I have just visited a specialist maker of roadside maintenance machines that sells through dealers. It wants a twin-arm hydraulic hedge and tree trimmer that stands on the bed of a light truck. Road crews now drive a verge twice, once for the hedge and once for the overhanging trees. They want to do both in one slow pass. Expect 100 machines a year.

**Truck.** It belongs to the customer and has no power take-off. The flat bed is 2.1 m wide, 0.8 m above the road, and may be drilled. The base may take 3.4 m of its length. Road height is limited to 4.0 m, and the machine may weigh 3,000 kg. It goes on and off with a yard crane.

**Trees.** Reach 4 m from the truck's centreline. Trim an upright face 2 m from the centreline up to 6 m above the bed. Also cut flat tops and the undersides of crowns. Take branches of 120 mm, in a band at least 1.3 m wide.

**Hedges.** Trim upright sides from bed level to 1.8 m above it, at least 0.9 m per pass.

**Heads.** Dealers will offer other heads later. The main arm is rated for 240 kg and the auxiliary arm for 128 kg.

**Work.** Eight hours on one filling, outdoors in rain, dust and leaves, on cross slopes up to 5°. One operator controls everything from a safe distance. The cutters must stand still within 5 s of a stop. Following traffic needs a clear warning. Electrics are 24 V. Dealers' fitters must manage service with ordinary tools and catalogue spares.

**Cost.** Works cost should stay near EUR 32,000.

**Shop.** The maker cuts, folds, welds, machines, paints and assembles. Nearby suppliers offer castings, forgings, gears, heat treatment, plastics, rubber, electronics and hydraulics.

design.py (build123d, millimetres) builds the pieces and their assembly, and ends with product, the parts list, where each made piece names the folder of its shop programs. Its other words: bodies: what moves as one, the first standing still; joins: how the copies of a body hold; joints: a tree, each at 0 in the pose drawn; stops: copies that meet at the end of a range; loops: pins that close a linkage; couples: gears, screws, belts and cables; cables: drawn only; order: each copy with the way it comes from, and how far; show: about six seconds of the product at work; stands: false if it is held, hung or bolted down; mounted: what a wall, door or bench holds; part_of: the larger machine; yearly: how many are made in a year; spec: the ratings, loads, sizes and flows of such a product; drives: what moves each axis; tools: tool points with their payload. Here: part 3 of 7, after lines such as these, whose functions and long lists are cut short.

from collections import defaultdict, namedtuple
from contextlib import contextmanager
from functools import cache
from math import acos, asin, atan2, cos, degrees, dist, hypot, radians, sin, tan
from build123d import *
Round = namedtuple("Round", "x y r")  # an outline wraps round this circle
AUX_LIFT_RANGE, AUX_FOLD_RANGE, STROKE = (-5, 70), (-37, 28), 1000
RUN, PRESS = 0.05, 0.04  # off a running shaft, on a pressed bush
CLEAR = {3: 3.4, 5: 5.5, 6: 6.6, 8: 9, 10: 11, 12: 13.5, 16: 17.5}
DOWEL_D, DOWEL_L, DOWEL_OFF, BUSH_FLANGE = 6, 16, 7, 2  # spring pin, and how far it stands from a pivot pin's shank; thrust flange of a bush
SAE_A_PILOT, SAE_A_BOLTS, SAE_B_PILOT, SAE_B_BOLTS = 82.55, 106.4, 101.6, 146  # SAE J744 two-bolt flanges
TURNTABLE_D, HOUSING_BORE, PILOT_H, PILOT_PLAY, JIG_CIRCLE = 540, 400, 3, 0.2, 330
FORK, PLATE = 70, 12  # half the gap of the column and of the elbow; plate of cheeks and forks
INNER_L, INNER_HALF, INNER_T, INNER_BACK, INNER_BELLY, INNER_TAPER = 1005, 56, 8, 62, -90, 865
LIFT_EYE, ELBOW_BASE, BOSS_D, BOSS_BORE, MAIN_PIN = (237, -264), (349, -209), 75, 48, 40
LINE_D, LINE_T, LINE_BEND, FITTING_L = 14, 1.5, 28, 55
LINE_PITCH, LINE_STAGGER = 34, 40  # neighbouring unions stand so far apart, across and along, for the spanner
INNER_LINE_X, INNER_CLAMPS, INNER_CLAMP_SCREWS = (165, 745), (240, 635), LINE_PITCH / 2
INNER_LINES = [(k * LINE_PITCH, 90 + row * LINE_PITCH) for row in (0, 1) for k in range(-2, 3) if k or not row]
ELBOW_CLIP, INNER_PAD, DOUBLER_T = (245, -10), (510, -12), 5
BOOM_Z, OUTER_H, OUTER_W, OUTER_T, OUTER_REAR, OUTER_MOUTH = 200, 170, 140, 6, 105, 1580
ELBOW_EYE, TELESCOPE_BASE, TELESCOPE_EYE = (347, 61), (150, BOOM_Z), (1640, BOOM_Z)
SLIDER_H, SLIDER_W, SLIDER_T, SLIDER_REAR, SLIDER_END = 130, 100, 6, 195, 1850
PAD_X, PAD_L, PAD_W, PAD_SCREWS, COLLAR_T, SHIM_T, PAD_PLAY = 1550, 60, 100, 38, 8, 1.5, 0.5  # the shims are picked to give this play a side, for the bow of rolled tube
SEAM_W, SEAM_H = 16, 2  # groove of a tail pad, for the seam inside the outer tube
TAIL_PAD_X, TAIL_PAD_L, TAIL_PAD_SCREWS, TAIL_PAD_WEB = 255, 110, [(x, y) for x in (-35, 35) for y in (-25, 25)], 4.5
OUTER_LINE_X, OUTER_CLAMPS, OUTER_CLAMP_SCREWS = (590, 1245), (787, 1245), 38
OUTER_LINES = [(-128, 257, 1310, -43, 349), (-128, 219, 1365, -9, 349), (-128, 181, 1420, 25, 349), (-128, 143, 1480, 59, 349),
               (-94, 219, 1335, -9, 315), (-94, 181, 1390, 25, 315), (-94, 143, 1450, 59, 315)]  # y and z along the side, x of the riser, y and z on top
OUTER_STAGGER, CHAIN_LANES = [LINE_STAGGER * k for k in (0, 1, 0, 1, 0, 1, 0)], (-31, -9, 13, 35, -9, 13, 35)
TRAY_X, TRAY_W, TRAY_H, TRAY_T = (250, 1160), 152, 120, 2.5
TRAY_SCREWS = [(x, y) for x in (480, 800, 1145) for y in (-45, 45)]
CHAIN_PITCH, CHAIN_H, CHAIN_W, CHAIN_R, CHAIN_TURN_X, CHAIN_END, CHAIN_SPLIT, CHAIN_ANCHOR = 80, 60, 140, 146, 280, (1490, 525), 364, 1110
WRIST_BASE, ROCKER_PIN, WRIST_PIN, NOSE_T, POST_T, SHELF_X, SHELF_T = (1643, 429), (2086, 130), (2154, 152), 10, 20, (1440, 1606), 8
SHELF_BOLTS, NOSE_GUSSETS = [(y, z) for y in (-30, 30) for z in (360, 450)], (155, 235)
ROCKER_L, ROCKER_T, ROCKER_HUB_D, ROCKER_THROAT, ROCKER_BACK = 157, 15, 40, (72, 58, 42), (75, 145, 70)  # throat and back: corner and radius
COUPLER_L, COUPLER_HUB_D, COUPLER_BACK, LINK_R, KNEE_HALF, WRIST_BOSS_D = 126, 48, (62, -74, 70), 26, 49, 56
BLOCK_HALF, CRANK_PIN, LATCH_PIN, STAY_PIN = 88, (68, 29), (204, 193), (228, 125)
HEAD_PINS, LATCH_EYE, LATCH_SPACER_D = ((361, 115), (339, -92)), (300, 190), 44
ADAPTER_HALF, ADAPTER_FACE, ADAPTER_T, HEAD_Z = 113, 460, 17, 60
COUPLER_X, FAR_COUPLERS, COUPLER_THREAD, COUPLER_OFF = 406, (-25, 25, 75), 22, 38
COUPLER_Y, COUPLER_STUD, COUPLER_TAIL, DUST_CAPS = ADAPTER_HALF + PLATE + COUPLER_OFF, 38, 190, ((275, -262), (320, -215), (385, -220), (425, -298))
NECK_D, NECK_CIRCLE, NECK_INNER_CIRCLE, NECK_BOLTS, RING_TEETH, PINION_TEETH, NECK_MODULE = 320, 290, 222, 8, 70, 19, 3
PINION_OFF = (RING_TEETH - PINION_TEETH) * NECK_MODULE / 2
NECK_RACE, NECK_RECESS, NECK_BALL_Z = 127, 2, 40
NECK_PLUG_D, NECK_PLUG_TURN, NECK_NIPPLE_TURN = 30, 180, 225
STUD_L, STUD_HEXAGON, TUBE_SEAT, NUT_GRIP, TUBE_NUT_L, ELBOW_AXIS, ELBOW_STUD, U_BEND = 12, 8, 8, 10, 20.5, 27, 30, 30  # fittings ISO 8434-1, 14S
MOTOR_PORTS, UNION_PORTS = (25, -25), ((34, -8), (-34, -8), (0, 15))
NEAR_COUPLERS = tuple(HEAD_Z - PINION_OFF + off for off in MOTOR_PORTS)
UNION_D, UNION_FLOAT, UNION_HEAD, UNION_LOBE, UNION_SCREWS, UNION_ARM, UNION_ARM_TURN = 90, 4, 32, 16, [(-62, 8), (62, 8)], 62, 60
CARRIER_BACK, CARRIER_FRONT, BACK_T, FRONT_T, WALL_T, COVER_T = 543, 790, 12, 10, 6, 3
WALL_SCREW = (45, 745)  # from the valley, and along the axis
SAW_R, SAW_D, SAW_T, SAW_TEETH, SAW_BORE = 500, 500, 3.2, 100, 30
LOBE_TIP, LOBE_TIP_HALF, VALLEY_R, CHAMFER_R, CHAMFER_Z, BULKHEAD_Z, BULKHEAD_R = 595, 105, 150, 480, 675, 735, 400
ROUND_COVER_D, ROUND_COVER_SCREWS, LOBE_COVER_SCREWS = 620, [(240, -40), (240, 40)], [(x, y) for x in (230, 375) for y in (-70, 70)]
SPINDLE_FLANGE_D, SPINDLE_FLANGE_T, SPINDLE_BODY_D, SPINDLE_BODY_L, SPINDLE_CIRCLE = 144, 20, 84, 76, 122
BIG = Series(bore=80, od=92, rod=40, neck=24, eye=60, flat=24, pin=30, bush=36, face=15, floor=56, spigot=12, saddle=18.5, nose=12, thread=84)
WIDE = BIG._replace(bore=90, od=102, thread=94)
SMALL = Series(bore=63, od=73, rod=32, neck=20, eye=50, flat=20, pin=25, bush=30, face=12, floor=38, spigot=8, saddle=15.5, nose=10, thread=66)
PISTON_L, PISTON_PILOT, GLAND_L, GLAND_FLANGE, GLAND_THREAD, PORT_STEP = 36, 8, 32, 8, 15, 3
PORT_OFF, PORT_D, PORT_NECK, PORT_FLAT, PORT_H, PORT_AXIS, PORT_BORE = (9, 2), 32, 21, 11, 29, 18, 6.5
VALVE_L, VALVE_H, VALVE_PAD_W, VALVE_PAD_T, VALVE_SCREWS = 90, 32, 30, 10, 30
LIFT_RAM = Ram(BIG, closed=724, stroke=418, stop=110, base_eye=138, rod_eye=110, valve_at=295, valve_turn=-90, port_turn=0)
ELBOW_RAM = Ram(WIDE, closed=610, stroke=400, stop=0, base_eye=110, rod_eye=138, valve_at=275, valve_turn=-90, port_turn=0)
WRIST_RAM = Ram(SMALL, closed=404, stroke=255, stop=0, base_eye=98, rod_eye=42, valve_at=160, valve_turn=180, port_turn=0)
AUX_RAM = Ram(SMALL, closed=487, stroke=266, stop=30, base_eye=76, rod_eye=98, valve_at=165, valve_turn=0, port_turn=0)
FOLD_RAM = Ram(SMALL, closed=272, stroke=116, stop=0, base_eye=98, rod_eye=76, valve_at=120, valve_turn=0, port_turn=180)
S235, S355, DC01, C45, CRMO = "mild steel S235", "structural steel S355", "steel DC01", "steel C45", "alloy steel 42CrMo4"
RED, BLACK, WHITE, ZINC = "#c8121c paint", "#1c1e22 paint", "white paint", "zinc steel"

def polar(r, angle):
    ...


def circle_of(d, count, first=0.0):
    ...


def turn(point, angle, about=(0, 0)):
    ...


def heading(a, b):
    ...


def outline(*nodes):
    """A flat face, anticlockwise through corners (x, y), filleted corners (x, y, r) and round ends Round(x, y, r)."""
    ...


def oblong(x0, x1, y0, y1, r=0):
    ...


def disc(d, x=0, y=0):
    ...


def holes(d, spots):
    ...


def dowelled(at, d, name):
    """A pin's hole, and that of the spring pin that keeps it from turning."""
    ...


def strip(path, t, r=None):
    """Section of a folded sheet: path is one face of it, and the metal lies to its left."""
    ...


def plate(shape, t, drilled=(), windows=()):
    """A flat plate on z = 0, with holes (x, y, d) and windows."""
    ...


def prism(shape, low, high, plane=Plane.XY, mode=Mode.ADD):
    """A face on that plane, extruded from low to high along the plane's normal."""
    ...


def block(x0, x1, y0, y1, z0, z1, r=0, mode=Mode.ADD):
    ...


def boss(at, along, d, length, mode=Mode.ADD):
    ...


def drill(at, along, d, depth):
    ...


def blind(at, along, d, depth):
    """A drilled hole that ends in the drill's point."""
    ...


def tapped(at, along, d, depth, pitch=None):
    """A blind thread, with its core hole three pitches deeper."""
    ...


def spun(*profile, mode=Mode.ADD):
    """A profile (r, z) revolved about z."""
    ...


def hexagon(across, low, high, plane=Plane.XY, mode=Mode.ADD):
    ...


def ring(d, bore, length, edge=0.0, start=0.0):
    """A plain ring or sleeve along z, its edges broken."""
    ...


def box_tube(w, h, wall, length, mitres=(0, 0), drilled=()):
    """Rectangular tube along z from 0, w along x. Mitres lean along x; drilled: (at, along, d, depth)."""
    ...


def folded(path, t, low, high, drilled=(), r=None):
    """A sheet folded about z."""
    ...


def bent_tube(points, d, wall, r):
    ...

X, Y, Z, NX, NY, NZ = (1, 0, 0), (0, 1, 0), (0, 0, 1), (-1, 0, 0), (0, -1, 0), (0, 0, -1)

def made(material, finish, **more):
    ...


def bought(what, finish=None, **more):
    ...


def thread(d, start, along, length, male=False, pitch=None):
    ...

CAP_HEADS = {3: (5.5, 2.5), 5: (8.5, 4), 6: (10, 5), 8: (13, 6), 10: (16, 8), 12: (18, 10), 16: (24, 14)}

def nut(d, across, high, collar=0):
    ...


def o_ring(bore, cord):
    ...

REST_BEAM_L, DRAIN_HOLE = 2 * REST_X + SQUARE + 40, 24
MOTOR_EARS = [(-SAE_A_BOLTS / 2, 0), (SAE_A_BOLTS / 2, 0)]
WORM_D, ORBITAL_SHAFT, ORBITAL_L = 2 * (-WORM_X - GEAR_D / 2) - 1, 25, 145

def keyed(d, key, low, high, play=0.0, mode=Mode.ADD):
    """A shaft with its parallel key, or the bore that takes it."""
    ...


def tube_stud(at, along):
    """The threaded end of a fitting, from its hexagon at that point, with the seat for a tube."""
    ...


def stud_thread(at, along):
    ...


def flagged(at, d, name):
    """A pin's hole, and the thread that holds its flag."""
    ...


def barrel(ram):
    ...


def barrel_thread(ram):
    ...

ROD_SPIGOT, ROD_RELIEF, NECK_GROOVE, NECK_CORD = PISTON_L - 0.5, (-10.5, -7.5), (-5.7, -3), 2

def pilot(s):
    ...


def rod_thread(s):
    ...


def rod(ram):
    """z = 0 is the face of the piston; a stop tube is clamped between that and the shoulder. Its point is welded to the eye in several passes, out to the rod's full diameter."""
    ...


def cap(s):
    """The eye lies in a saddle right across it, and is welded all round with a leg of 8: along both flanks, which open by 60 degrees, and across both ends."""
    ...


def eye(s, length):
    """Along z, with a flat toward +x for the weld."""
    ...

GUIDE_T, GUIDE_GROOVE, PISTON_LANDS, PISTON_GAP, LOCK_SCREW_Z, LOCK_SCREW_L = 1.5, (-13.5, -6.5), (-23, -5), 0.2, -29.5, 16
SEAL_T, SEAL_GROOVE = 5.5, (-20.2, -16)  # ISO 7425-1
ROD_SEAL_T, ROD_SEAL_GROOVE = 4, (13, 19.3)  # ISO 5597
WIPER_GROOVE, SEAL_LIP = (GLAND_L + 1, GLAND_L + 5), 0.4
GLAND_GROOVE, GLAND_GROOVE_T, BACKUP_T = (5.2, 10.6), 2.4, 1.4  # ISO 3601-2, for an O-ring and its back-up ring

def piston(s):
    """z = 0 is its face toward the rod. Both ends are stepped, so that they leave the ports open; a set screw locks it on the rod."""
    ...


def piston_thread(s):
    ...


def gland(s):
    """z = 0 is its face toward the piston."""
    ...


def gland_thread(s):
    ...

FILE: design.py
@made(S355, BLACK, threads=barrel_thread(LIFT_RAM))
def make_lift_barrel():
    return barrel(LIFT_RAM)


@made(S355, BLACK, threads=barrel_thread(ELBOW_RAM))
def make_elbow_barrel():
    return barrel(ELBOW_RAM)


@made(S355, BLACK, threads=barrel_thread(WRIST_RAM))
def make_wrist_barrel():
    return barrel(WRIST_RAM)


@made(S355, BLACK, threads=barrel_thread(AUX_RAM))
def make_aux_barrel():
    return barrel(AUX_RAM)


@made(S355, BLACK, threads=barrel_thread(FOLD_RAM))
def make_fold_barrel():
    return barrel(FOLD_RAM)


@made(C45, "chrome", threads=rod_thread(BIG))
def make_lift_rod():
    return rod(LIFT_RAM)


@made(C45, "chrome", threads=rod_thread(BIG))
def make_elbow_rod():
    return rod(ELBOW_RAM)


@made(C45, "chrome", threads=rod_thread(SMALL))
def make_wrist_rod():
    return rod(WRIST_RAM)


@made(C45, "chrome", threads=rod_thread(SMALL))
def make_aux_rod():
    return rod(AUX_RAM)


@made(C45, "chrome", threads=rod_thread(SMALL))
def make_fold_rod():
    return rod(FOLD_RAM)


@made(S355, "steel")
def make_lift_stop_tube():
    return ring(BIG.rod + 10, pilot(BIG) + 0.5, LIFT_RAM.stop, 0.5)


@made(S355, "steel")
def make_aux_stop_tube():
    return ring(SMALL.rod + 10, pilot(SMALL) + 0.5, AUX_RAM.stop, 0.5)


@made(S355, BLACK)
def make_big_cap():
    return cap(BIG)


@made(S355, BLACK)
def make_wide_cap():
    return cap(WIDE)


@made(S355, BLACK)
def make_small_cap():
    return cap(SMALL)


@made("ductile iron", "steel", threads=piston_thread(BIG))
def make_big_piston():
    return piston(BIG)


@made("ductile iron", "steel", threads=piston_thread(WIDE))
def make_wide_piston():
    return piston(WIDE)


@made("ductile iron", "steel", threads=piston_thread(SMALL))
def make_small_piston():
    return piston(SMALL)


@made("ductile iron", "blackened steel", threads=gland_thread(BIG))
def make_big_gland():
    return gland(BIG)


@made("ductile iron", "blackened steel", threads=gland_thread(WIDE))
def make_wide_gland():
    return gland(WIDE)


@made("ductile iron", "blackened steel", threads=gland_thread(SMALL))
def make_small_gland():
    return gland(SMALL)


@made(S355, BLACK)
def make_eye_138():
    return eye(BIG, 138)


@made(S355, BLACK)
def make_eye_110():
    return eye(BIG, 110)


@made(S355, BLACK)
def make_eye_98():
    return eye(SMALL, 98)


@made(S355, BLACK)
def make_eye_76():
    return eye(SMALL, 76)


@made(S355, BLACK)
def make_eye_42():
    return eye(SMALL, 42)


@made(S355, BLACK)
def make_ram_port():
    """Elbow port ISO 9974-1, M12 x 1.5, 12 deep: the stud's ring seals on the milled flat toward +x, which stands clear of the weld."""
    r, n = PORT_D / 2, PORT_NECK / 2
    with BuildPart() as part:
        spun((0, -1.8), (6.1, -1.8), (6.1, 0), (n, 0), (n, 3), (r, 3 + r - n), (r, PORT_H - 1), (r - 1, PORT_H), (0, PORT_H))
        blind((0, 0, -1.8), Z, PORT_BORE, PORT_AXIS + 2)
        block(PORT_FLAT, PORT_D, -PORT_D, PORT_D, 0, PORT_H, mode=Mode.SUBTRACT)
        tapped((PORT_FLAT, 0, PORT_AXIS), NX, 12, 12, 1.5)
    return part.part


@made(S235, BLACK)
def make_valve_pad():
    return plate(oblong(-VALVE_L / 2, VALVE_L / 2, -VALVE_PAD_W / 2, VALVE_PAD_W / 2), VALVE_PAD_T, [(s * VALVE_SCREWS, 0, 6) for s in (-1, 1)])


@bought("double counterbalance valve 30 L/min, 21 MPa", "aluminium", grams=1300)
def make_holding_valve():
    with BuildPart() as part:
        block(-VALVE_L / 2, VALVE_L / 2, -25, 25, 0, VALVE_H, 3)
        for s in (-1, 1):
            hexagon(20, VALVE_L / 2, VALVE_L / 2 + 15, Plane((0, s * 11, 15), z_dir=(s, 0, 0)))
            drill((s * VALVE_SCREWS, 0, 0), Z, CLEAR[6], VALVE_H)
    return part.part


@bought(f"ISO4026 M6x{LOCK_SCREW_L}")
def make_piston_lock_screw():
    with BuildPart() as part:
        spun((0, -LOCK_SCREW_L), (2, -LOCK_SCREW_L), (3, 1 - LOCK_SCREW_L), (3, 0), (0, 0))
        hexagon(3, -3.5, 0, mode=Mode.SUBTRACT)
    return part.part


def seal(bore, cord):
    return bought(f"ORING {bore:g}x{cord:g}", material="rubber NBR")


def piston_seal(s):
    inside, outside = s.bore / 2 - SEAL_T - SEAL_LIP, s.bore / 2 + SEAL_LIP
    with BuildPart() as part:
        spun((inside, -0.6), (inside + 1.5, -1.9), (outside - 1.5, -1.9), (outside, -0.6), (outside, 0.6), (outside - 1.5, 1.9), (inside + 1.5, 1.9), (inside, 0.6))
    return part.part


def rod_seal(s):
    """A U-cup, open toward the oil."""
    b, r = s.rod / 2, s.rod / 2 + ROD_SEAL_T
    with BuildPart() as part:
        spun((b - SEAL_LIP, -2.4), (b + 0.8, -2.9), (b + 2, -0.5), (r - 0.8, -2.9), (r + SEAL_LIP, -2.4), (r - 0.1, 2.9), (b + 0.1, 2.9))
    return part.part


@bought("piston seal ISO 7425-1, 80 x 69 x 4.2, 40 MPa", "black rubber", material="rubber NBR", grams=6)
def make_big_piston_seal():
    return piston_seal(BIG)

@bought("piston seal ISO 7425-1, 90 x 79 x 4.2, 40 MPa", "black rubber", material="rubber NBR", grams=7)
def make_wide_piston_seal():
    return piston_seal(WIDE)


@bought("piston seal ISO 7425-1, 63 x 52 x 4.2, 40 MPa", "black rubber", material="rubber NBR", grams=5)
def make_small_piston_seal():
    return piston_seal(SMALL)


@bought("rod seal ISO 5597, 40 x 48 x 6.3, 25 MPa", "black rubber", material="rubber NBR", grams=4)
def make_big_rod_seal():
    return rod_seal(BIG)


@bought("rod seal ISO 5597, 32 x 40 x 6.3, 25 MPa", "black rubber", material="rubber NBR", grams=3)
def make_small_rod_seal():
    return rod_seal(SMALL)


@seal(22.5, NECK_CORD)
def make_big_neck_seal():
    return o_ring(22.5, NECK_CORD)


@seal(18.5, NECK_CORD)
def make_small_neck_seal():
    return o_ring(18.5, NECK_CORD)


@seal(75, 3)
def make_big_gland_seal():
    return o_ring(75, 3)


@seal(85, 3)
def make_wide_gland_seal():
    return o_ring(85, 3)


@seal(58, 3)
def make_small_gland_seal():
    return o_ring(58, 3)


def backup_ring(s):
    return ring(s.bore, s.bore - 2 * GLAND_GROOVE_T, BACKUP_T)


@bought("scarf-cut back-up ring ISO 3601-4, for bore 80", "white plastic", material="PTFE", grams=2, flexible=True)
def make_big_backup_ring():
    return backup_ring(BIG)


@bought("scarf-cut back-up ring ISO 3601-4, for bore 90", "white plastic", material="PTFE", grams=2, flexible=True)
def make_wide_backup_ring():
    return backup_ring(WIDE)


@bought("scarf-cut back-up ring ISO 3601-4, for bore 63", "white plastic", material="PTFE", grams=2, flexible=True)
def make_small_backup_ring():
    return backup_ring(SMALL)


@bought("rod wiper 40 x 48 x 4", "black rubber", material="rubber NBR", grams=4)
def make_big_wiper():
    return ring(BIG.rod + 8, BIG.rod - 0.4, 3.9)


@bought("rod wiper 32 x 40 x 4", "black rubber", material="rubber NBR", grams=3)
def make_small_wiper():
    return ring(SMALL.rod + 8, SMALL.rod - 0.4, 3.9)


@bought("piston guide tape 1.5 x 7, cut for bore 80", "#7a5230 plastic", material="PTFE", grams=8, flexible=True)
def make_big_guide_ring():
    return ring(BIG.bore - 0.1, BIG.bore - 2 * GUIDE_T, 6.8)


@bought("piston guide tape 1.5 x 7, cut for bore 90", "#7a5230 plastic", material="PTFE", grams=9, flexible=True)
def make_wide_guide_ring():
    return ring(WIDE.bore - 0.1, WIDE.bore - 2 * GUIDE_T, 6.8)


@bought("piston guide tape 1.5 x 7, cut for bore 63", "#7a5230 plastic", material="PTFE", grams=7, flexible=True)
def make_small_guide_ring():
    return ring(SMALL.bore - 0.1, SMALL.bore - 2 * GUIDE_T, 6.8)


TELESCOPE_RAM = "hydraulic cylinder 63/45, stroke 1000, with bushed eyes, and both ports and the holding valve in its base"
TELESCOPE_L, TELESCOPE_FLOOR, TELESCOPE_ROD = TELESCOPE_EYE[0] - TELESCOPE_BASE[0], 70, 45


@bought(TELESCOPE_RAM, BLACK, grams=12500)
def make_telescope_barrel():
    top = TELESCOPE_FLOOR + PISTON_L + STROKE
    with BuildPart() as part:
        boss((0, 1 + OUTER_T - OUTER_W / 2, 0), Y, SMALL.eye, OUTER_W - 2 * OUTER_T - 2)
        spun((0, 15), (20, 15), (SMALL.od / 2, 40), (SMALL.od / 2, top + 50), (TELESCOPE_ROD / 2 + RUN, top + 50), (TELESCOPE_ROD / 2 + RUN, top), (SMALL.bore / 2, top), (SMALL.bore / 2, TELESCOPE_FLOOR), (0, TELESCOPE_FLOOR))
        prism(outline((0, 22), (0, 43), (-34, 43), (-13, 22)), -35, 35, Plane.XZ)  # port block, facing the hand hole
        drill((0, -OUTER_W, 0), Y, SMALL.pin, 2 * OUTER_W)
    return part.part


@bought(TELESCOPE_RAM, "chrome", grams=18800)
def make_telescope_rod():
    with BuildPart() as part:
        boss((0, 0, TELESCOPE_FLOOR), Z, SMALL.bore - 0.1, PISTON_L)
        boss((0, 0, TELESCOPE_FLOOR), Z, TELESCOPE_ROD, TELESCOPE_L - TELESCOPE_FLOOR - 15)
        boss((0, 1 + SLIDER_T - SLIDER_W / 2, TELESCOPE_L), Y, SMALL.eye, SLIDER_W - 2 * SLIDER_T - 2)
        drill((0, -OUTER_W, TELESCOPE_L), Y, SMALL.pin, 2 * OUTER_W)
    return part.part


# ======== Inner boom ========

WEB_IN = 5  # the side plates stand so far over the webs, for the weld
INNER_WEB = INNER_HALF - INNER_T


@made(S355, RED)
def make_inner_side():
    shape = outline(Round(0, 0, INNER_BACK), (150, INNER_BELLY, 100), (INNER_TAPER, INNER_BELLY, 100), Round(INNER_L, 0, 50), (INNER_TAPER, INNER_BACK, 100))
    return plate(shape, INNER_T, holes(BOSS_D + 0.4, [(0, 0), (INNER_L, 0)]))


@made(S355, RED)
def make_inner_doubler():
    """Backs the side plate toward the elbow; its slanted end lets the stress run out."""
    low, high = INNER_BELLY + WEB_IN, INNER_BACK - WEB_IN
    shape = outline((515, low), (INNER_TAPER, low, 100), Round(INNER_L, 0, 46), (INNER_TAPER, high, 100), (575, high), (575, 0, 20), (535, -47, 40))
    return plate(shape, DOUBLER_T, [(INNER_L, 0, BOSS_D + 0.4)])


@made(S355, RED)
def make_inner_back():
    return plate(oblong(20, INNER_TAPER + 30, -INNER_WEB, INNER_WEB), INNER_T, [(x, s * INNER_CLAMP_SCREWS, 6) for x in INNER_CLAMPS for s in (-1, 1)])


@made(S235, RED)
def make_inner_belly():
    low = INNER_BELLY + WEB_IN
    return folded([(40, -64), (150, low), (INNER_TAPER, low), (INNER_L - 30, -53)], INNER_T, -INNER_WEB, INNER_WEB, r=16)


@made(S355, RED)
def make_inner_cheek():
    shape = outline(Round(0, 0, INNER_BACK - 8), (25, -92), Round(*LIFT_EYE, 44), Round(*ELBOW_BASE, 44), (395, -130, 60), (440, -80, 10), (330, -45, 20), (310, 30, 35), (120, 48, 60))
    return plate(shape, PLATE, [(0, 0, BOSS_D + 0.4), (*ELBOW_CLIP, 6)] + flagged(LIFT_EYE, BIG.pin, "lift eye") + flagged(ELBOW_BASE, BIG.pin, "elbow base"))


@made("stainless steel 304", "stainless steel")
def make_inner_line():
    return ring(LINE_D, LINE_D - 2 * LINE_T, INNER_LINE_X[1] - INNER_LINE_X[0])


@bought("cutting-ring union ISO 8434-1, 14S, M22 x 1.5, with hose ferrule", ZINC, grams=150)
def make_hose_fitting():
    """z = 0 is the end of the tube."""
    with BuildPart() as part:
        hexagon(27, -16, 4)
        boss((0, 0, 4), Z, 21, FITTING_L - 4)
        hexagon(22, 8, 16)
        drill((0, 0, -16), Z, LINE_D, 16)
    return part.part


def clamp_block(shape, bores, screws, high):
    """Clamps about tubes along z; it stands on y = 0."""
    with BuildPart() as part:
        prism(shape, -15, 15)
        for x, y in bores:
            drill((x, y, -15), Z, LINE_D - 2 * PRESS, 30)
        for x in (-screws, screws):
            drill((x, 0, 0), Y, CLEAR[6], high)
    return part.part


INNER_CLAMP_H, OUTER_CLAMP_H, OUTER_CLAMP_HALF, CLAMP_PLATE_T = 83, 63, 72, 8


@bought("pipe clamp stack DIN 3015 for 9 tubes of 14, with cover plate", "#d9d9d6 plastic", grams=330)
def make_inner_clamp():
    half = 2 * LINE_PITCH + LINE_D
    shape = outline((-38, 0), (38, 0), (38, 15), (half, 15), (half, INNER_CLAMP_H), (-half, INNER_CLAMP_H), (-half, 15), (-38, 15))
    return clamp_block(shape, [(y, z - INNER_BACK + WEB_IN) for y, z in INNER_LINES], INNER_CLAMP_SCREWS, INNER_CLAMP_H)


@bought("pipe clamp stack DIN 3015 for 7 tubes of 14, with cover plate", RED, grams=300)
def make_outer_clamp():
    return clamp_block(oblong(-OUTER_CLAMP_HALF, OUTER_CLAMP_HALF, 0, OUTER_CLAMP_H), [(z - BOOM_Z, -y - OUTER_W / 2 - CLAMP_PLATE_T) for y, z, *_ in OUTER_LINES], OUTER_CLAMP_SCREWS, OUTER_CLAMP_H)


@made(S235, RED)
def make_clamp_plate():
    return plate(oblong(-15, 15, -OUTER_CLAMP_HALF, OUTER_CLAMP_HALF), CLAMP_PLATE_T, [(0, s * OUTER_CLAMP_SCREWS, 6) for s in (-1, 1)])


CLIP_H, CLIP_HOSES = 24, (-16, 16)


@bought("twin hose clamp DIN 3015-3, 16 mm", "aluminium", grams=70)
def make_hose_clip():
    with BuildPart() as part:
        block(-15, 15, -30, 30, 0, CLIP_H, 3)
        for y in CLIP_HOSES:
            drill((-15, y, CLIP_H / 2), X, 16.5, 30)
        drill((0, 0, 0), Z, CLEAR[6], CLIP_H)
    return part.part


# ======== Outer boom, sliding tube and energy chain ========

OUTER_TOP, OUTER_BOTTOM = BOOM_Z + OUTER_H / 2, BOOM_Z - OUTER_H / 2
SLIDER_TOP, SLIDER_BOTTOM = BOOM_Z + SLIDER_H / 2, BOOM_Z - SLIDER_H / 2
SHELF_Z = CHAIN_END[1] - CHAIN_H / 2 - SHELF_T
PAD_T = (OUTER_W - SLIDER_W) / 2 - OUTER_T - SHIM_T - PAD_PLAY
MOUTH_PAD_SCREWS, INSERT_D, INSERT_L = [(0, -PAD_SCREWS), (0, PAD_SCREWS)], 9, 10
CHAIN_SCREWS, TELESCOPE_HOSES, GROMMET_HOLE = (-35, 35), [(75, -22), (75, 22)], 30
END_COVER_T, END_COVER_SCREWS = 4, [(x, y) for x in (-15, 95) for y in (-57, 57)]


@made(S355, RED)
def make_outer_tube():
    """z along the boom, x up, +y toward the steel tubes."""
    at, w, h = lambda x: x - OUTER_REAR, OUTER_W / 2, OUTER_H / 2
    drilled = [((0, w, at(TELESCOPE_BASE[0])), NY, SMALL.pin, OUTER_W)]
    for s in (-1, 1):
        drilled += [((s * PAD_SCREWS, w, at(PAD_X)), NY, CLEAR[8], OUTER_W), ((h, s * PAD_SCREWS, at(PAD_X)), NX, CLEAR[8], OUTER_H)]
    drilled += [((h, y, at(x)), NX, 5, OUTER_T) for x, y in TRAY_SCREWS]
    return box_tube(OUTER_H, OUTER_W, OUTER_T, OUTER_MOUTH - OUTER_REAR, (45, 0), drilled)


@made(S355, RED)
def make_outer_cheek():
    shape = outline(Round(0, 0, 50), (55, 18, 30), (250, 70, 80), Round(*ELBOW_EYE, 42), (475, 135, 10), (475, 175, 10), (360, 270, 20), (190, 270, 40), (63, 240, 50), (-11, 200, 50), (-46, 88, 100))
    window = outline(Round(45, 112, 26), Round(135, 142, 24))
    return plate(shape, PLATE, [(*TELESCOPE_BASE, SMALL.pin)] + flagged((0, 0), MAIN_PIN, "elbow") + flagged(ELBOW_EYE, BIG.pin, "elbow eye"), [window])


@made(S355, RED)
def make_outer_end():
    """Closes the slanted rear end; a spanner reaches the telescope's ports through its hand hole."""
    half = OUTER_H / 2 / cos(radians(45)) - 4
    return plate(oblong(-half, half, 1 - FORK, FORK - 1, 10), OUTER_T, holes(6, END_COVER_SCREWS), [oblong(-20, 100, -47, 47, 15)])


@made(S235, RED)
def make_end_cover():
    """The crimped ends of the hoses pass its holes; slit grommets then close them."""
    return plate(oblong(-30, 110, 4 - FORK, FORK - 4, 10), END_COVER_T, holes(GROMMET_HOLE, TELESCOPE_HOSES) + holes(CLEAR[6], END_COVER_SCREWS))


@bought("slit grommet for a 30 hole in 4 mm plate, bore 13", "black rubber", material="rubber NBR", grams=5)
def make_grommet():
    r = GROMMET_HOLE / 2
    with BuildPart() as part:
        spun((6.5, -2), (r - 0.5, -2), (r + 1, 0), (r, 0), (r, END_COVER_T), (r + 3, END_COVER_T), (r + 3, END_COVER_T + 2), (6.5, END_COVER_T + 2))
    return part.part


@made(S355, RED)
def make_side_collar():
    return plate(oblong(-PAD_L / 2 + 5, PAD_L / 2 - 5, -OUTER_H / 2 - COLLAR_T, OUTER_H / 2 + COLLAR_T), COLLAR_T, [(0, s * PAD_SCREWS, CLEAR[8]) for s in (-1, 1)])


@made(S355, RED)
def make_cross_collar():
    return plate(oblong(-PAD_L / 2 + 5, PAD_L / 2 - 5, -OUTER_W / 2, OUTER_W / 2), COLLAR_T, [(0, s * PAD_SCREWS, CLEAR[8]) for s in (-1, 1)])


@made(S355, RED)
def make_mouth_rib():
    """A frame round the tube, behind the collar."""
    x, y, r = OUTER_W / 2 + 0.2, OUTER_H / 2 + 0.2, 2 * OUTER_T
    return plate(oblong(-x - COLLAR_T, x + COLLAR_T, -y - COLLAR_T, y + COLLAR_T, r + COLLAR_T), COLLAR_T, windows=[oblong(-x, x, -y, y, r)])


@made(S355, RED)
def make_rest_hook():
    """Two of them sit on the bar of the boom rest, between its cones."""
    return plate(outline((1125, OUTER_BOTTOM), (1125, 72, 6), (1290, 72, 10), (1262, 5, 8), (1305, -15, 8), (1375, OUTER_BOTTOM)), COLLAR_T)


def pad_shape(length):
    """As wide as the sliding tube, so that its side walls carry the load."""
    return oblong(-length / 2, length / 2, -PAD_W / 2, PAD_W / 2)


@made("acetal (POM)", "white plastic")
def make_mouth_pad():
    return plate(pad_shape(PAD_L), PAD_T, holes(INSERT_D, MOUTH_PAD_SCREWS))


@bought(f"INSERT M8x{INSERT_L}")
def make_pad_insert():
    return ring(INSERT_D, 8, INSERT_L, start=-INSERT_L)


@made(DC01, ZINC)
def make_mouth_shim():
    return plate(pad_shape(PAD_L), SHIM_T, holes(CLEAR[8], MOUTH_PAD_SCREWS))


@made("acetal (POM)", "white plastic")
def make_tail_pad():
    with BuildPart() as part:
        prism(pad_shape(TAIL_PAD_L), 0, PAD_T)
        block(-TAIL_PAD_L / 2, TAIL_PAD_L / 2, -SEAM_W / 2, SEAM_W / 2, PAD_T - SEAM_H, PAD_T, mode=Mode.SUBTRACT)
        with Locations(*[(x, y, PAD_T) for x, y in TAIL_PAD_SCREWS]):
            CounterBoreHole(INSERT_D / 2, 6, PAD_T - TAIL_PAD_WEB)
    return part.part


@made(S235, ZINC)
def make_pad_sleeve():
    """Takes the screw's force, so that the pad doesn't creep."""
    return ring(INSERT_D - 0.1, CLEAR[6], TAIL_PAD_WEB)


@made(DC01, ZINC)
def make_tail_shim():
    return plate(pad_shape(TAIL_PAD_L), SHIM_T, holes(CLEAR[6], TAIL_PAD_SCREWS))


@made(S355, RED)
def make_sliding_tube():
    at = lambda x: x - SLIDER_REAR
    drilled = [((0, SLIDER_W / 2, at(TELESCOPE_EYE[0])), NY, SMALL.pin, SLIDER_W), ((-SLIDER_H / 2, 0, at(TELESCOPE_EYE[0] + 25)), X, DRAIN_HOLE, SLIDER_T)]
    for x, v in TAIL_PAD_SCREWS:
        drilled += [((v, SLIDER_W / 2, at(TAIL_PAD_X + x)), NY, 6, SLIDER_W), ((SLIDER_H / 2, v, at(TAIL_PAD_X + x)), NX, 6, SLIDER_H)]
    return box_tube(SLIDER_H, SLIDER_W, SLIDER_T, SLIDER_END - SLIDER_REAR, drilled=drilled)


@made(S355, RED)
def make_post_plate():
    shape = outline(Round(*TELESCOPE_EYE, 36), (1676, 300), Round(*WRIST_BASE, 36), (1672, SHELF_Z), (1604, SHELF_Z))
    return plate(shape, POST_T, dowelled(TELESCOPE_EYE, SMALL.pin, "telescope eye") + dowelled(WRIST_BASE, SMALL.pin, "wrist base"))


@made(S355, RED)
def make_post_web():
    return plate(oblong(-SLIDER_W / 2, SLIDER_W / 2, SLIDER_TOP, SHELF_Z), NOSE_T, holes(10, SHELF_BOLTS))


@made(S235, RED)
def make_chain_shelf():
    """An angle, bolted to the back of the post."""
    (x0, x1), top, half = SHELF_X, SHELF_Z + SHELF_T, SLIDER_W / 2 - 2
    return folded([(x1, 340), (x1, top), (x0, top)], SHELF_T, -half, half, [((CHAIN_END[0] + 15, top, y), NY, 6, SHELF_T) for y in CHAIN_SCREWS] + [((x1, z, y), NX, CLEAR[10], SHELF_T) for y, z in SHELF_BOLTS])


@made(S355, RED)
def make_nose_cheek():
    shape = outline((1790, 145, 6), (1850, 117, 10), (2085, 98, 100), Round(*WRIST_PIN, 42), (2075, 200, 60), (1990, 222, 40), (1945, 268, 20), (1850, 268, 10), (1790, 252, 6))
    window = outline((1925, 160, 8), (2005, 160, 8), (1935, 225, 8), (1915, 225, 6))
    return plate(shape, NOSE_T, [*dowelled(ROCKER_PIN, SMALL.pin, "rocker"), (*WRIST_PIN, WRIST_BOSS_D + 0.4)], [window])


@made(S355, RED)
def make_nose_rib():
    return plate(outline((0, 120), (22, 135), (22, 250), (0, 265)), NOSE_T)


@made(S355, RED)
def make_nose_gusset():
    return plate(outline((0, 0), (48, 0), (48, 4), (0, 20)), 8)


@made(S355, RED)
def make_nose_wedge():
    """Fender under the end of the sliding tube."""
    return plate(outline((1780, SLIDER_BOTTOM), (1825, 85, 6), (SLIDER_END, 105), (SLIDER_END, SLIDER_BOTTOM)), NOSE_T)


@made(S355, RED)
def make_nose_bulkhead():
    return plate(oblong(-SLIDER_W / 2, SLIDER_W / 2, SLIDER_BOTTOM - 10, SLIDER_TOP), 6)


@made(S355, RED)
def make_nose_floor():
    return plate(oblong(SLIDER_END + 6, 1965, -SLIDER_W / 2, SLIDER_W / 2), 6, windows=[oblong(1885, 1945, -22, 22, 12)])


def outer_line_path(k):
    """Forward along the side of the boom, up, over its top, and back toward the chain."""
    y, z, x, over, top = OUTER_LINES[k]
    start, end = (at + OUTER_STAGGER[k] for at in OUTER_LINE_X)
    return [(start, y, z), (x, y, z), (x, y, top), (x, over, top), (end, over, top)]


def outer_line(k):
    return bent_tube(outer_line_path(k), LINE_D, LINE_T, LINE_BEND)


@made("stainless steel 304", "stainless steel")
def make_saw_pressure_line():
    return outer_line(0)


@made("stainless steel 304", "stainless steel")
def make_saw_return_line():
    return outer_line(1)


@made("stainless steel 304", "stainless steel")
def make_carrier_left_line():
    return outer_line(2)


@made("stainless steel 304", "stainless steel")
def make_carrier_right_line():
    return outer_line(3)


@made("stainless steel 304", "stainless steel")
def make_saw_drain_line():
    return outer_line(4)


@made("stainless steel 304", "stainless steel")
def make_wrist_up_line():
    return outer_line(5)


@made("stainless steel 304", "stainless steel")
def make_wrist_down_line():
    return outer_line(6)


@made(DC01, "#1d2835 paint")
def make_chain_tray():
    y, (x0, x1) = TRAY_W / 2, TRAY_X
    with BuildPart() as part:
        prism(strip([(-y, TRAY_H), (-y, 0), (y, 0), (y, TRAY_H)], TRAY_T), x0, x1, Plane.YZ)
        prism(outline((x0, -1), (x1, -1), (x1, TRAY_H, 20), (x0, TRAY_H, 20)), -TRAY_W, TRAY_W, Plane.XZ, Mode.INTERSECT)
        for x, v in TRAY_SCREWS:
            drill((x, v, 0), Z, CLEAR[5], TRAY_T)
        drill((CHAIN_ANCHOR, -y, TRAY_T + CHAIN_H / 2), Y, CLEAR[6], TRAY_W)
    return part.part


CHAIN = "energy chain, pitch 80, 120 x 45 inside, with end brackets"
CHAIN_LOW = OUTER_TOP + TRAY_T + CHAIN_H / 2
TRAY_INSIDE = TRAY_W / 2 - TRAY_T


def chain_joints():
    """The link pins: back along the tray, round the bend, and forward to the shelf."""
    step = 2 * degrees(asin(CHAIN_PITCH / 2 / CHAIN_R))
    joints = [(CHAIN_TURN_X + k * CHAIN_PITCH, CHAIN_LOW) for k in range(10, -1, -1)]
    for k in range(6):
        joints.append(turn((CHAIN_PITCH, 0), 180 - step * (k + 0.5), joints[-1]))
    last = (CHAIN_END[0] - CHAIN_PITCH / 2, CHAIN_END[1])
    count = round(dist(joints[-1], last) / CHAIN_PITCH)
    (x, z), sag = joints[-1], 12
    return joints + [(x + (last[0] - x) * k / count, z + (last[1] - z) * k / count - sag * sin(radians(180 * k / count))) for k in range(1, count + 1)]


def chain(joints):
    """Side bands, cross bars and pivots of these links."""
    half, band = CHAIN_W / 2, 8
    links = [(Plane((a[0], 0, a[1]), x_dir=(b[0] - a[0], 0, b[1] - a[1]), z_dir=NY), dist(a, b)) for a, b in zip(joints, joints[1:])]
    parts = []
    for k, (plane, length) in enumerate(links):
        side = outline((-8, -CHAIN_H / 2, 7), (length + 8, -CHAIN_H / 2, 7), (length + 8, CHAIN_H / 2, 7), (-8, CHAIN_H / 2, 7))
        for low in (-half, half - band):
            parts.append(Solid.extrude(plane.offset(low + k % 2) * side, plane.z_dir * (band - 2 * (k % 2))))
        for v in (-CHAIN_H / 2 + 4, CHAIN_H / 2 - 8):
            parts.append(Solid.extrude(plane.offset(3 - half) * oblong(length / 2 - 16, length / 2 + 16, v, v + 4), plane.z_dir * (CHAIN_W - 6)))
    add(parts)
    for x, z in joints:
        for s in (-1, 1):
            boss((x, s * (half - 2), z), (0, s, 0), 18, 3.5)


@bought(CHAIN, "#23262c plastic", grams=3200, threads=[thread(6, (CHAIN_ANCHOR, s * TRAY_INSIDE, CHAIN_LOW), (0, -s, 0), 10) for s in (-1, 1)])
def make_chain_lower_run():
    with BuildPart() as part:
        chain(chain_joints()[:13])
        for low in (-TRAY_INSIDE, TRAY_INSIDE - 12):
            block(CHAIN_ANCHOR - 35, CHAIN_ANCHOR + 20, low, low + 12, CHAIN_LOW - 22, CHAIN_LOW + 22)
        drill((CHAIN_ANCHOR, -TRAY_W, CHAIN_LOW), Y, 6, 2 * TRAY_W)
        block(0, OUTER_MOUTH, -CHAIN_W, CHAIN_W, CHAIN_SPLIT, 800, mode=Mode.SUBTRACT)
    return part.part


@bought(CHAIN, "#23262c plastic", grams=5800)
def make_chain_upper_run():
    joints, floor = chain_joints(), CHAIN_END[1] - CHAIN_H / 2
    with BuildPart() as part:
        chain(joints[11:])
        block(joints[-1][0], CHAIN_END[0] + 35, -CHAIN_W / 2, CHAIN_W / 2, floor, floor + CHAIN_H)
        block(joints[-1][0], CHAIN_END[0] + 35, 8 - CHAIN_W / 2, CHAIN_W / 2 - 8, floor + 3, floor + CHAIN_H, mode=Mode.SUBTRACT)
        block(0, OUTER_MOUTH, -CHAIN_W, CHAIN_W, 0, CHAIN_SPLIT + 0.5, mode=Mode.SUBTRACT)
        block(SHELF_X[0] - 5, OUTER_MOUTH, -CHAIN_W, CHAIN_W, floor - 10, floor, mode=Mode.SUBTRACT)
        for y in CHAIN_SCREWS:
            drill((CHAIN_END[0] + 15, y, floor), Z, CLEAR[6], 3)
    return part.part


# ======== Wrist and head adapter ========

def knee(wrist):
    """Where the two links and the cylinder meet, and the pin of the wrist block, at that wrist angle."""
    crank = turn(CRANK_PIN, wrist, WRIST_PIN)
    span = dist(ROCKER_PIN, crank)
    return turn((ROCKER_L, 0), heading(ROCKER_PIN, crank) + degrees(acos((ROCKER_L**2 + span**2 - COUPLER_L**2) / (2 * ROCKER_L * span))), ROCKER_PIN), crank


@made(CRMO, RED)
def make_rocker_link():
    """From its hub along x; its throat clears the wrist pin when the head is folded under."""
    shape = outline(Round(0, 0, ROCKER_HUB_D / 2 + 9), ROCKER_THROAT, Round(ROCKER_L, 0, LINK_R), ROCKER_BACK)
    return plate(shape, ROCKER_T, [(0, 0, ROCKER_HUB_D + 0.4), *dowelled((ROCKER_L, 0), SMALL.pin, "knee")])


@made(S355, RED)
def make_coupler_link():
    """Its inner edge is straight, so that the line of force lies in the metal."""
    shape = outline(Round(0, 0, COUPLER_HUB_D / 2 + 10), COUPLER_BACK, Round(COUPLER_L, 0, LINK_R))
    return plate(shape, PLATE, [(0, 0, COUPLER_HUB_D + 0.4), (COUPLER_L, 0, SMALL.bush)])


@made(S355, RED)
def make_block_side():
    shape = outline(Round(0, 0, 45), (40, -62, 40), (148, -120, 20), (285, -120, 8), (285, 85, 20), (252, 150), (252, 230, 8), (175, 230, 8), (168, 88, 15), (45, 84, 40))
    small = [hole for at, name in ((CRANK_PIN, "crank"), (LATCH_PIN, "latch"), (STAY_PIN, "stay")) for hole in dowelled(at, SMALL.pin, name)]
    return plate(shape, PLATE, dowelled((0, 0), BIG.pin, "wrist") + small)


@made(S355, RED)
def make_block_lug():
    upper, lower = HEAD_PINS
    shape = outline((250, -105, 8), Round(*lower, 28), (335, 10, 60), Round(*upper, 28), (250, 90, 8))
    return plate(shape, PLATE, holes(SMALL.pin, HEAD_PINS))


@made(S355, RED)
def make_block_floor():
    return plate(oblong(150, 280, -BLOCK_HALF, BLOCK_HALF), 8)


@made(S235, RED)
def make_block_cap():
    return folded([(248, 227), (174, 227), (170, 100)], 5, -BLOCK_HALF, BLOCK_HALF, r=5)


@made(S355, RED)
def make_block_bulkhead():
    return plate(oblong(-BLOCK_HALF, BLOCK_HALF, -105, 80), 8)


@made(S355, ZINC)
def make_latch_link():
    length = dist(LATCH_PIN, LATCH_EYE)
    return plate(outline(Round(0, 0, 23), Round(length, 0, 26)), 20, holes(SMALL.pin, [(0, 0), (length, 0)]))


@made(S235, RED)
def make_latch_spacer():
    return ring(LATCH_SPACER_D, SMALL.pin + 1, ADAPTER_HALF - 10.5, 1)


def adapter_side(couplers):
    back = ADAPTER_FACE - ADAPTER_T
    shape = outline((296, -115, 15), (322, -142, 10), (back, -142), (back, 245), (390, 245, 25), (345, 205, 20), Round(*LATCH_EYE, 28), (296, 150))
    return plate(shape, PLATE, holes(SMALL.pin, [*HEAD_PINS, LATCH_EYE]) + [(COUPLER_X, z, COUPLER_THREAD + 0.5) for z in couplers])


@made(S355, RED)
def make_adapter_near_side():
    return adapter_side(NEAR_COUPLERS)


@made(S355, RED)
def make_adapter_far_side():
    return adapter_side(FAR_COUPLERS)


NECK_HOLES = circle_of(NECK_CIRCLE, NECK_BOLTS, 180 / NECK_BOLTS)
NECK_INNER_HOLES = [polar(NECK_INNER_CIRCLE / 2, a + s * 24) for a in (0, 120, 240) for s in (-1, 0, 1)]
NECK_DOWELS = circle_of(NECK_CIRCLE, 2)  # they take the ring's torque
NECK_BORE, NECK_SPIGOT = 2 * NECK_RACE + 0.4, 2 * NECK_RACE  # of the outer ring, and the outside of the inner one


def union_head(play=0):
    return outline(*[Round(x, y, UNION_LOBE + play) for x, y in UNION_PORTS[::-1]])


@made(S355, RED)
def make_adapter_face():
    """About the head's axis, x across and y up. Faced flat to 0.1 after welding, round a pilot that centres the ring."""
    w, low, high, top = ADAPTER_HALF + PLATE + 6, -148 - HEAD_Z, 251 - HEAD_Z, ADAPTER_T + PILOT_H
    with BuildPart() as part:
        with BuildSketch():
            add(oblong(-w, w, low, high, 8))
            Circle(NECK_D / 2 + 2)
        extrude(amount=ADAPTER_T)
        boss((0, 0, 0), Z, NECK_BORE - PILOT_PLAY, top)
        prism(union_head(1), 0, top, mode=Mode.SUBTRACT)
        for x, y, d in [(0, -PINION_OFF, SAE_A_PILOT), *holes(DOWEL_D, NECK_DOWELS), *holes(10, NECK_HOLES + [(x, -PINION_OFF) for x, _ in MOTOR_EARS]), *holes(8, UNION_SCREWS)]:
            drill((x, y, 0), Z, d, top)
    return part.part


@made(S235, RED)
def make_adapter_roof():
    return folded([(ADAPTER_FACE - ADAPTER_T, 239), (392, 239), (345, 197)], 6, -ADAPTER_HALF, ADAPTER_HALF)


@made(S355, RED)
def make_adapter_floor():
    return plate(oblong(325, ADAPTER_FACE - ADAPTER_T, -ADAPTER_HALF, ADAPTER_HALF), 6)


@bought("flat-face quick coupler 1/2 inch with bulkhead elbow M22 x 1.5", "stainless steel", grams=480, threads=[thread(COUPLER_THREAD, (0, 0, 0), NZ, COUPLER_STUD, True, 1.5)])
def make_quick_coupler():
    with BuildPart() as part:
        boss((0, 0, -COUPLER_STUD), Z, COUPLER_THREAD, COUPLER_STUD + COUPLER_OFF + 11)
        hexagon(27, 0, 8)
        boss((0, 0, COUPLER_OFF), NX, 20, COUPLER_TAIL)
        boss((-35, 0, COUPLER_OFF), NX, 32, 85)
    return part.part


@bought("bulkhead lock nut ISO 8434-1, M22 x 1.5", ZINC, grams=22, threads=[thread(COUPLER_THREAD, (0, 0, 0), Z, 7, pitch=1.5)])
def make_bulkhead_nut():
    return nut(COUPLER_THREAD, 30, 7)


ELBOW_HEXAGON = (ELBOW_STUD - STUD_L - STUD_HEXAGON, 0, ELBOW_AXIS)
NUT_THREAD = thread(COUPLER_THREAD, (0, 0, -NUT_GRIP), Z, NUT_GRIP, pitch=1.5)


@bought("elbow with swivel nut ISO 8434-1, 14S, M22 x 1.5", ZINC, grams=170, threads=[NUT_THREAD, stud_thread(ELBOW_HEXAGON, X)])
def make_swivel_elbow():
    """z = 0 is the end of the stud that it is screwed on."""
    with BuildPart() as part:
        hexagon(27, -NUT_GRIP, TUBE_NUT_L - NUT_GRIP)
        boss((0, 0, 0), Z, LINE_D, ELBOW_AXIS)
        block(-10, 10, -10, 10, ELBOW_AXIS - 10, ELBOW_AXIS + 10, 3)
        tube_stud(ELBOW_HEXAGON, X)
        drill((0, 0, 0), NZ, COUPLER_THREAD, NUT_GRIP)
    return part.part


@bought("tube nut with cutting ring ISO 8434-1, 14S, M22 x 1.5", ZINC, grams=55, threads=[NUT_THREAD])
def make_tube_nut():
    """z = 0 is the end of the stud that it is screwed on."""
    with BuildPart() as part:
        hexagon(27, -NUT_GRIP, TUBE_NUT_L - NUT_GRIP)
        drill((0, 0, 0), NZ, COUPLER_THREAD, NUT_GRIP)
        drill((0, 0, 0), Z, LINE_D, TUBE_NUT_L)
    return part.part


# Five U-tubes lead from the couplers' elbows to motor and union. All their studs point to the open rear of the adapter, so a tube is pushed on both at once
ELBOW_Y, ELBOW_TIP = ADAPTER_HALF + PLATE - COUPLER_STUD - ELBOW_AXIS, COUPLER_X - ELBOW_STUD
MOTOR_TIP, UNION_TIP = (ADAPTER_FACE - back - STUD_HEXAGON - STUD_L for back in (ADAPTER_T + ORBITAL_L, UNION_HEAD))
UTube = namedtuple("UTube", "elbow stud bend")  # the ends of both studs (x, y, z), and the x where it turns round
MOTOR_TUBES = [UTube((ELBOW_TIP, -ELBOW_Y, z), (MOTOR_TIP, 0, z), 215) for z in NEAR_COUPLERS]
UNION_TUBES = [UTube((ELBOW_TIP, ELBOW_Y, z), (UNION_TIP, y, HEAD_Z + up), bend) for z, (y, up), bend in zip(FAR_COUPLERS, UNION_PORTS, (280, 312, 312))]


def u_path(tube):
    """From the end of the elbow's stud, z toward the rear."""
    width, depth = dist(tube.elbow[1:], tube.stud[1:]), tube.elbow[0] - tube.bend
    return [(0, 0, -TUBE_SEAT), (0, 0, depth), (width, 0, depth), (width, 0, tube.elbow[0] - tube.stud[0] - TUBE_SEAT)]

def u_tube(tube):
    start, first, second, end = map(Vector, u_path(tube))
    along, across = Vector(Z) * U_BEND, Vector(X) * U_BEND
    with BuildPart() as part:
        with BuildLine():
            Line(start, first - along)
            TangentArc(first - along, first + across, tangent=Z)
            if second.X > 2 * U_BEND:
                Line(first + across, second - across)
            TangentArc(second - across, second - along, tangent=X)
            Line(second - along, end)
        with BuildSketch(Plane(start)):
            Circle(LINE_D / 2)
            Circle(LINE_D / 2 - LINE_T, mode=Mode.SUBTRACT)
        sweep()
    return part.part


@made("stainless steel 304", "stainless steel")
def make_motor_tube():
    return u_tube(MOTOR_TUBES[0])


@made("stainless steel 304", "stainless steel")
def make_union_pressure_tube():
    return u_tube(UNION_TUBES[0])


@made("stainless steel 304", "stainless steel")
def make_union_return_tube():
    return u_tube(UNION_TUBES[1])


@made("stainless steel 304", "stainless steel")
def make_union_drain_tube():
    return u_tube(UNION_TUBES[2])


@bought("coupler dust cap on a lanyard", "red plastic", material="rubber NBR", grams=12)
def make_dust_cap():
    with BuildPart() as part:
        spun((0, -4), (13, -4), (13, -30), (16, -30), (16, 0, 3), (0, 0))
    return part.part


NECK = "slewing ring with inner teeth and pinion, spur reducer 70:19, module 3, case-hardened"
NECK_L, PINION_TOP, NECK_PLUG_T = CARRIER_BACK + NECK_RECESS - ADAPTER_FACE, 55, 10


def on_neck(angle, deep):
    """A point so deep in the outer ring's side, and the way out from it."""
    return (*polar(NECK_D / 2 - deep, angle), NECK_BALL_Z), (*polar(1, angle), 0)


NECK_PLUG, NECK_NIPPLE = on_neck(NECK_PLUG_TURN, NECK_PLUG_T), on_neck(NECK_NIPPLE_TURN, 1)


@bought(NECK, RED, grams=13000, threads=[thread(10, NECK_NIPPLE[0], NECK_NIPPLE[1], -8, pitch=1)])
def make_neck_outer_ring():
    """z from the adapter's face."""
    b = NECK_BORE / 2
    with BuildPart() as part:
        spun((b, 0), (NECK_D / 2, 0), (NECK_D / 2, NECK_L - 4), (b, NECK_L - 4), (b, NECK_BALL_Z + 8), (b + 8, NECK_BALL_Z), (b, NECK_BALL_Z - 8))
        drill(*NECK_PLUG, NECK_PLUG_D, NECK_PLUG_T)
        drill(*NECK_NIPPLE, 18, 1)
        drill(*on_neck(NECK_NIPPLE_TURN, 9), 10, 8)
        for x, y in NECK_HOLES:
            drill((x, y, 0), Z, CLEAR[10], NECK_L)
            drill((x, y, 56), Z, 17.5, NECK_L)
        for x, y in NECK_DOWELS:
            drill((x, y, 0), Z, DOWEL_D, DOWEL_L / 2 + 2)
    return part.part


@bought(NECK, "blackened steel", grams=50)
def make_neck_plug():
    """Closes the hole that the balls are loaded by."""
    with BuildPart() as part:
        boss((0, 0, 0), Z, NECK_PLUG_D, NECK_PLUG_T)
    return part.part


@bought(NECK, "steel", grams=10200, threads=[thread(10, (x, y, NECK_L), NZ, 22) for x, y in NECK_INNER_HOLES])
def make_neck_inner_ring():
    r = RING_TEETH * NECK_MODULE / 2
    with BuildPart() as part:
        spun((r, 5), (NECK_RACE, 5), (NECK_RACE, NECK_BALL_Z - 8), (NECK_RACE + 8, NECK_BALL_Z), (NECK_RACE, NECK_BALL_Z + 8), (NECK_RACE, NECK_L), (r - 6, NECK_L), (r - 6, 50), (r, 50))
        for x, y in NECK_INNER_HOLES:
            drill((x, y, NECK_L), NZ, 10, 22)
    return part.part


@bought(NECK, "steel", grams=540)
def make_neck_pinion():
    """Along z from the motor's flange; its teeth are not drawn."""
    with BuildPart() as part:
        boss((0, 0, 21), Z, PINION_TEETH * NECK_MODULE - 1, PINION_TOP - 21)
        drill((0, 0, 21), Z, CLEAR[8], PINION_TOP)
        keyed(ORBITAL_SHAFT, 8, 20, 50, 0.0, Mode.SUBTRACT)
    return part.part


UNION = "rotary union, 3 ways, 25 MPa, with flanged stem, studs M22 x 1.5 and torque fork"
UNION_L, UNION_FLANGE_T = NECK_L + 110, 14


@bought(UNION, "steel", grams=4200, threads=[stud_thread((x, y, -UNION_HEAD), NZ) for x, y in UNION_PORTS])
def make_union_stem():
    """z from the adapter's face; its head reaches through the window there."""
    with BuildPart() as part:
        boss((0, 0, 0), Z, 50, UNION_L)
        prism(union_head(), -UNION_HEAD, PILOT_H)
        block(-73, 73, -26, 36, PILOT_H, PILOT_H + UNION_FLANGE_T, 8)
        boss((0, 0, UNION_L), Z, 60, 5)
        boss((0, 0, NECK_L - 20), Z, 60, 4.8)
        for x, y in UNION_PORTS:
            tube_stud((x, y, -UNION_HEAD), NZ)
        for x, y in UNION_SCREWS:
            drill((x, y, PILOT_H), Z, CLEAR[8], UNION_FLANGE_T)
    return part.part


@bought(UNION, "aluminium", grams=2300)
def make_union_body():
    """It rides on the stem alone, with hoses to the motors; a screw's head in its fork, along x, turns it with the carrier."""
    slot = CAP_HEADS[8][0] / 2 + 0.05
    with BuildPart() as part:
        block(0, UNION_ARM + 12, -16, 16, NECK_L - 15, NECK_L - 2, 4)
        block(UNION_ARM - 12, UNION_ARM + 12, -slot, slot, NECK_L - 15, NECK_L, mode=Mode.SUBTRACT)
        boss((0, 0, NECK_L - 15), Z, UNION_D, UNION_L - NECK_L + 14.8)
        drill((0, 0, 0), Z, 50.1, UNION_L)
    return part.part


# ======== Saw carrier: the first lobe lies along x ========

LOBES = (0, 120, 240)
VALLEY, TIP = polar(VALLEY_R, 60), (LOBE_TIP, LOBE_TIP_HALF)
WALL_Z = (CARRIER_BACK + BACK_T, CARRIER_FRONT - FRONT_T)
SPINDLE_HOLES = [polar(SPINDLE_CIRCLE / 2, a) for a in (60, 120, 240, 300)]
LOBE_WINDOW, ROUND_COVER_T, ROUND_COVER_HOLES = 410, 4, [turn(p, a) for p in ROUND_COVER_SCREWS for a in LOBES]
LOBE_COVER_HOLES = [turn(p, a) for p in LOBE_COVER_SCREWS for a in LOBES]
WALL_TURN = heading(VALLEY, turn((TIP[0], -TIP[1]), 120))
WALL_SCREW_AT, WALL_OUT = (*turn((WALL_SCREW[0], 0), WALL_TURN, VALLEY), WALL_SCREW[1]), (*polar(1, WALL_TURN - 90), 0)
COVER_BEND = CHAMFER_R - (LOBE_TIP - CHAMFER_R) * BACK_T / (CHAMFER_Z - WALL_Z[0])


def lobe_half(x, inset=0.0):
    return VALLEY[1] + (TIP[1] - VALLEY[1]) * (x - VALLEY[0]) / (TIP[0] - VALLEY[0]) - inset


def lobes(*corners):
    """A three-lobed outline from the corners of half a lobe, tip first."""
    lobe = [(x, -y) for x, y in corners[::-1]] + list(corners)
    return outline(*[node for a in LOBES for node in [*[turn(p, a) for p in lobe], (*polar(VALLEY_R + 3, a + 60), 20)]])


@made(S235, RED)
def make_carrier_back():
    """The ring's seat is sunk flat to 0.1 after welding, and centres it."""
    x = COVER_BEND - 2
    shape = lobes((LOBE_WINDOW, lobe_half(x, 22)), (x, lobe_half(x, 22)), (x, lobe_half(x, -2)))
    drilled = [(0, 0, UNION_D + 2 * UNION_FLOAT), *holes(CLEAR[10], NECK_INNER_HOLES), *holes(8, [polar(UNION_ARM, UNION_ARM_TURN), *LOBE_COVER_HOLES])]
    with BuildPart() as part:
        add(plate(shape, BACK_T, drilled, [Rot(0, 0, a) * oblong(255, 350, -70, 70, 20) for a in LOBES]))
        drill((0, 0, 0), Z, NECK_SPIGOT + PILOT_PLAY, NECK_RECESS)
    return part.part


@made(S235, RED)
def make_carrier_front():
    drilled = [(0, 0, 250), *holes(SPINDLE_BODY_D + 3, circle_of(2 * SAW_R, 3)), *holes(8, ROUND_COVER_HOLES)]
    return plate(lobes((LOBE_TIP + 2, LOBE_TIP_HALF + 2)), FRONT_T, drilled)


@made(S235, RED)
def make_carrier_wall():
    """From the tip of one lobe, through the valley, to the tip of the next."""
    with BuildPart() as part:
        prism(strip([TIP, VALLEY, turn((TIP[0], -TIP[1]), 120)], WALL_T), *WALL_Z)
        for a, side in ((0, TIP), (120, (TIP[0], -TIP[1]))):
            along = heading(turn((VALLEY[0], VALLEY[1] * side[1] / TIP[1]), a), turn(side, a))
            plane = Plane((*turn(side, a), 0), x_dir=(*polar(1, along), 0), z_dir=(*polar(1, along - 90), 0))
            prism(outline((CHAMFER_R - LOBE_TIP, WALL_Z[0]), (CHAMFER_R - LOBE_TIP, CARRIER_BACK), (20, CARRIER_BACK), (20, CHAMFER_Z), (0, CHAMFER_Z)), -20, 20, plane, Mode.SUBTRACT)
        drill(WALL_SCREW_AT, -Vector(WALL_OUT), 8, WALL_T)
    return part.part


@made(S235, RED)
def make_lobe_tip():
    y = LOBE_TIP_HALF - WALL_T - 0.1
    return plate(oblong(-y, y, CHAMFER_Z + 4, WALL_Z[1]), WALL_T)


@made(S235, RED)
def make_lobe_bulkhead():
    x0, x1 = BULKHEAD_R, LOBE_TIP - WALL_T - 1
    shape = outline((x0, -lobe_half(x0, WALL_T + 0.1)), (x1, -lobe_half(x1, WALL_T + 0.1)), (x1, lobe_half(x1, WALL_T + 0.1)), (x0, lobe_half(x0, WALL_T + 0.1)))
    return plate(shape, PLATE, [(SAW_R, 0, SPINDLE_BODY_D), *holes(8, [turn(p, 90, (SAW_R, 0)) for p in SPINDLE_HOLES])])


@made(DC01, RED)
def make_lobe_cover():
    """Over the back of a lobe and its slanted end."""
    slope = heading((CHAMFER_R, WALL_Z[0]), (LOBE_TIP, CHAMFER_Z))
    corner = (COVER_BEND + 1, CARRIER_BACK)
    with BuildPart() as part:
        prism(strip([turn((dist(corner, (LOBE_TIP, CHAMFER_Z)), 0), slope, corner), corner, (200, CARRIER_BACK)], COVER_T), -LOBE_TIP_HALF - 4, LOBE_TIP_HALF + 4, Plane.XZ)
        for spot in LOBE_COVER_SCREWS:
            drill((*spot, CARRIER_BACK), NZ, CLEAR[8], COVER_T)
    return part.part


@made(S235, RED)
def make_round_cover():
    return plate(disc(ROUND_COVER_D) & lobes(TIP), ROUND_COVER_T, [(0, 0, 50), *holes(CLEAR[8], ROUND_COVER_HOLES)])
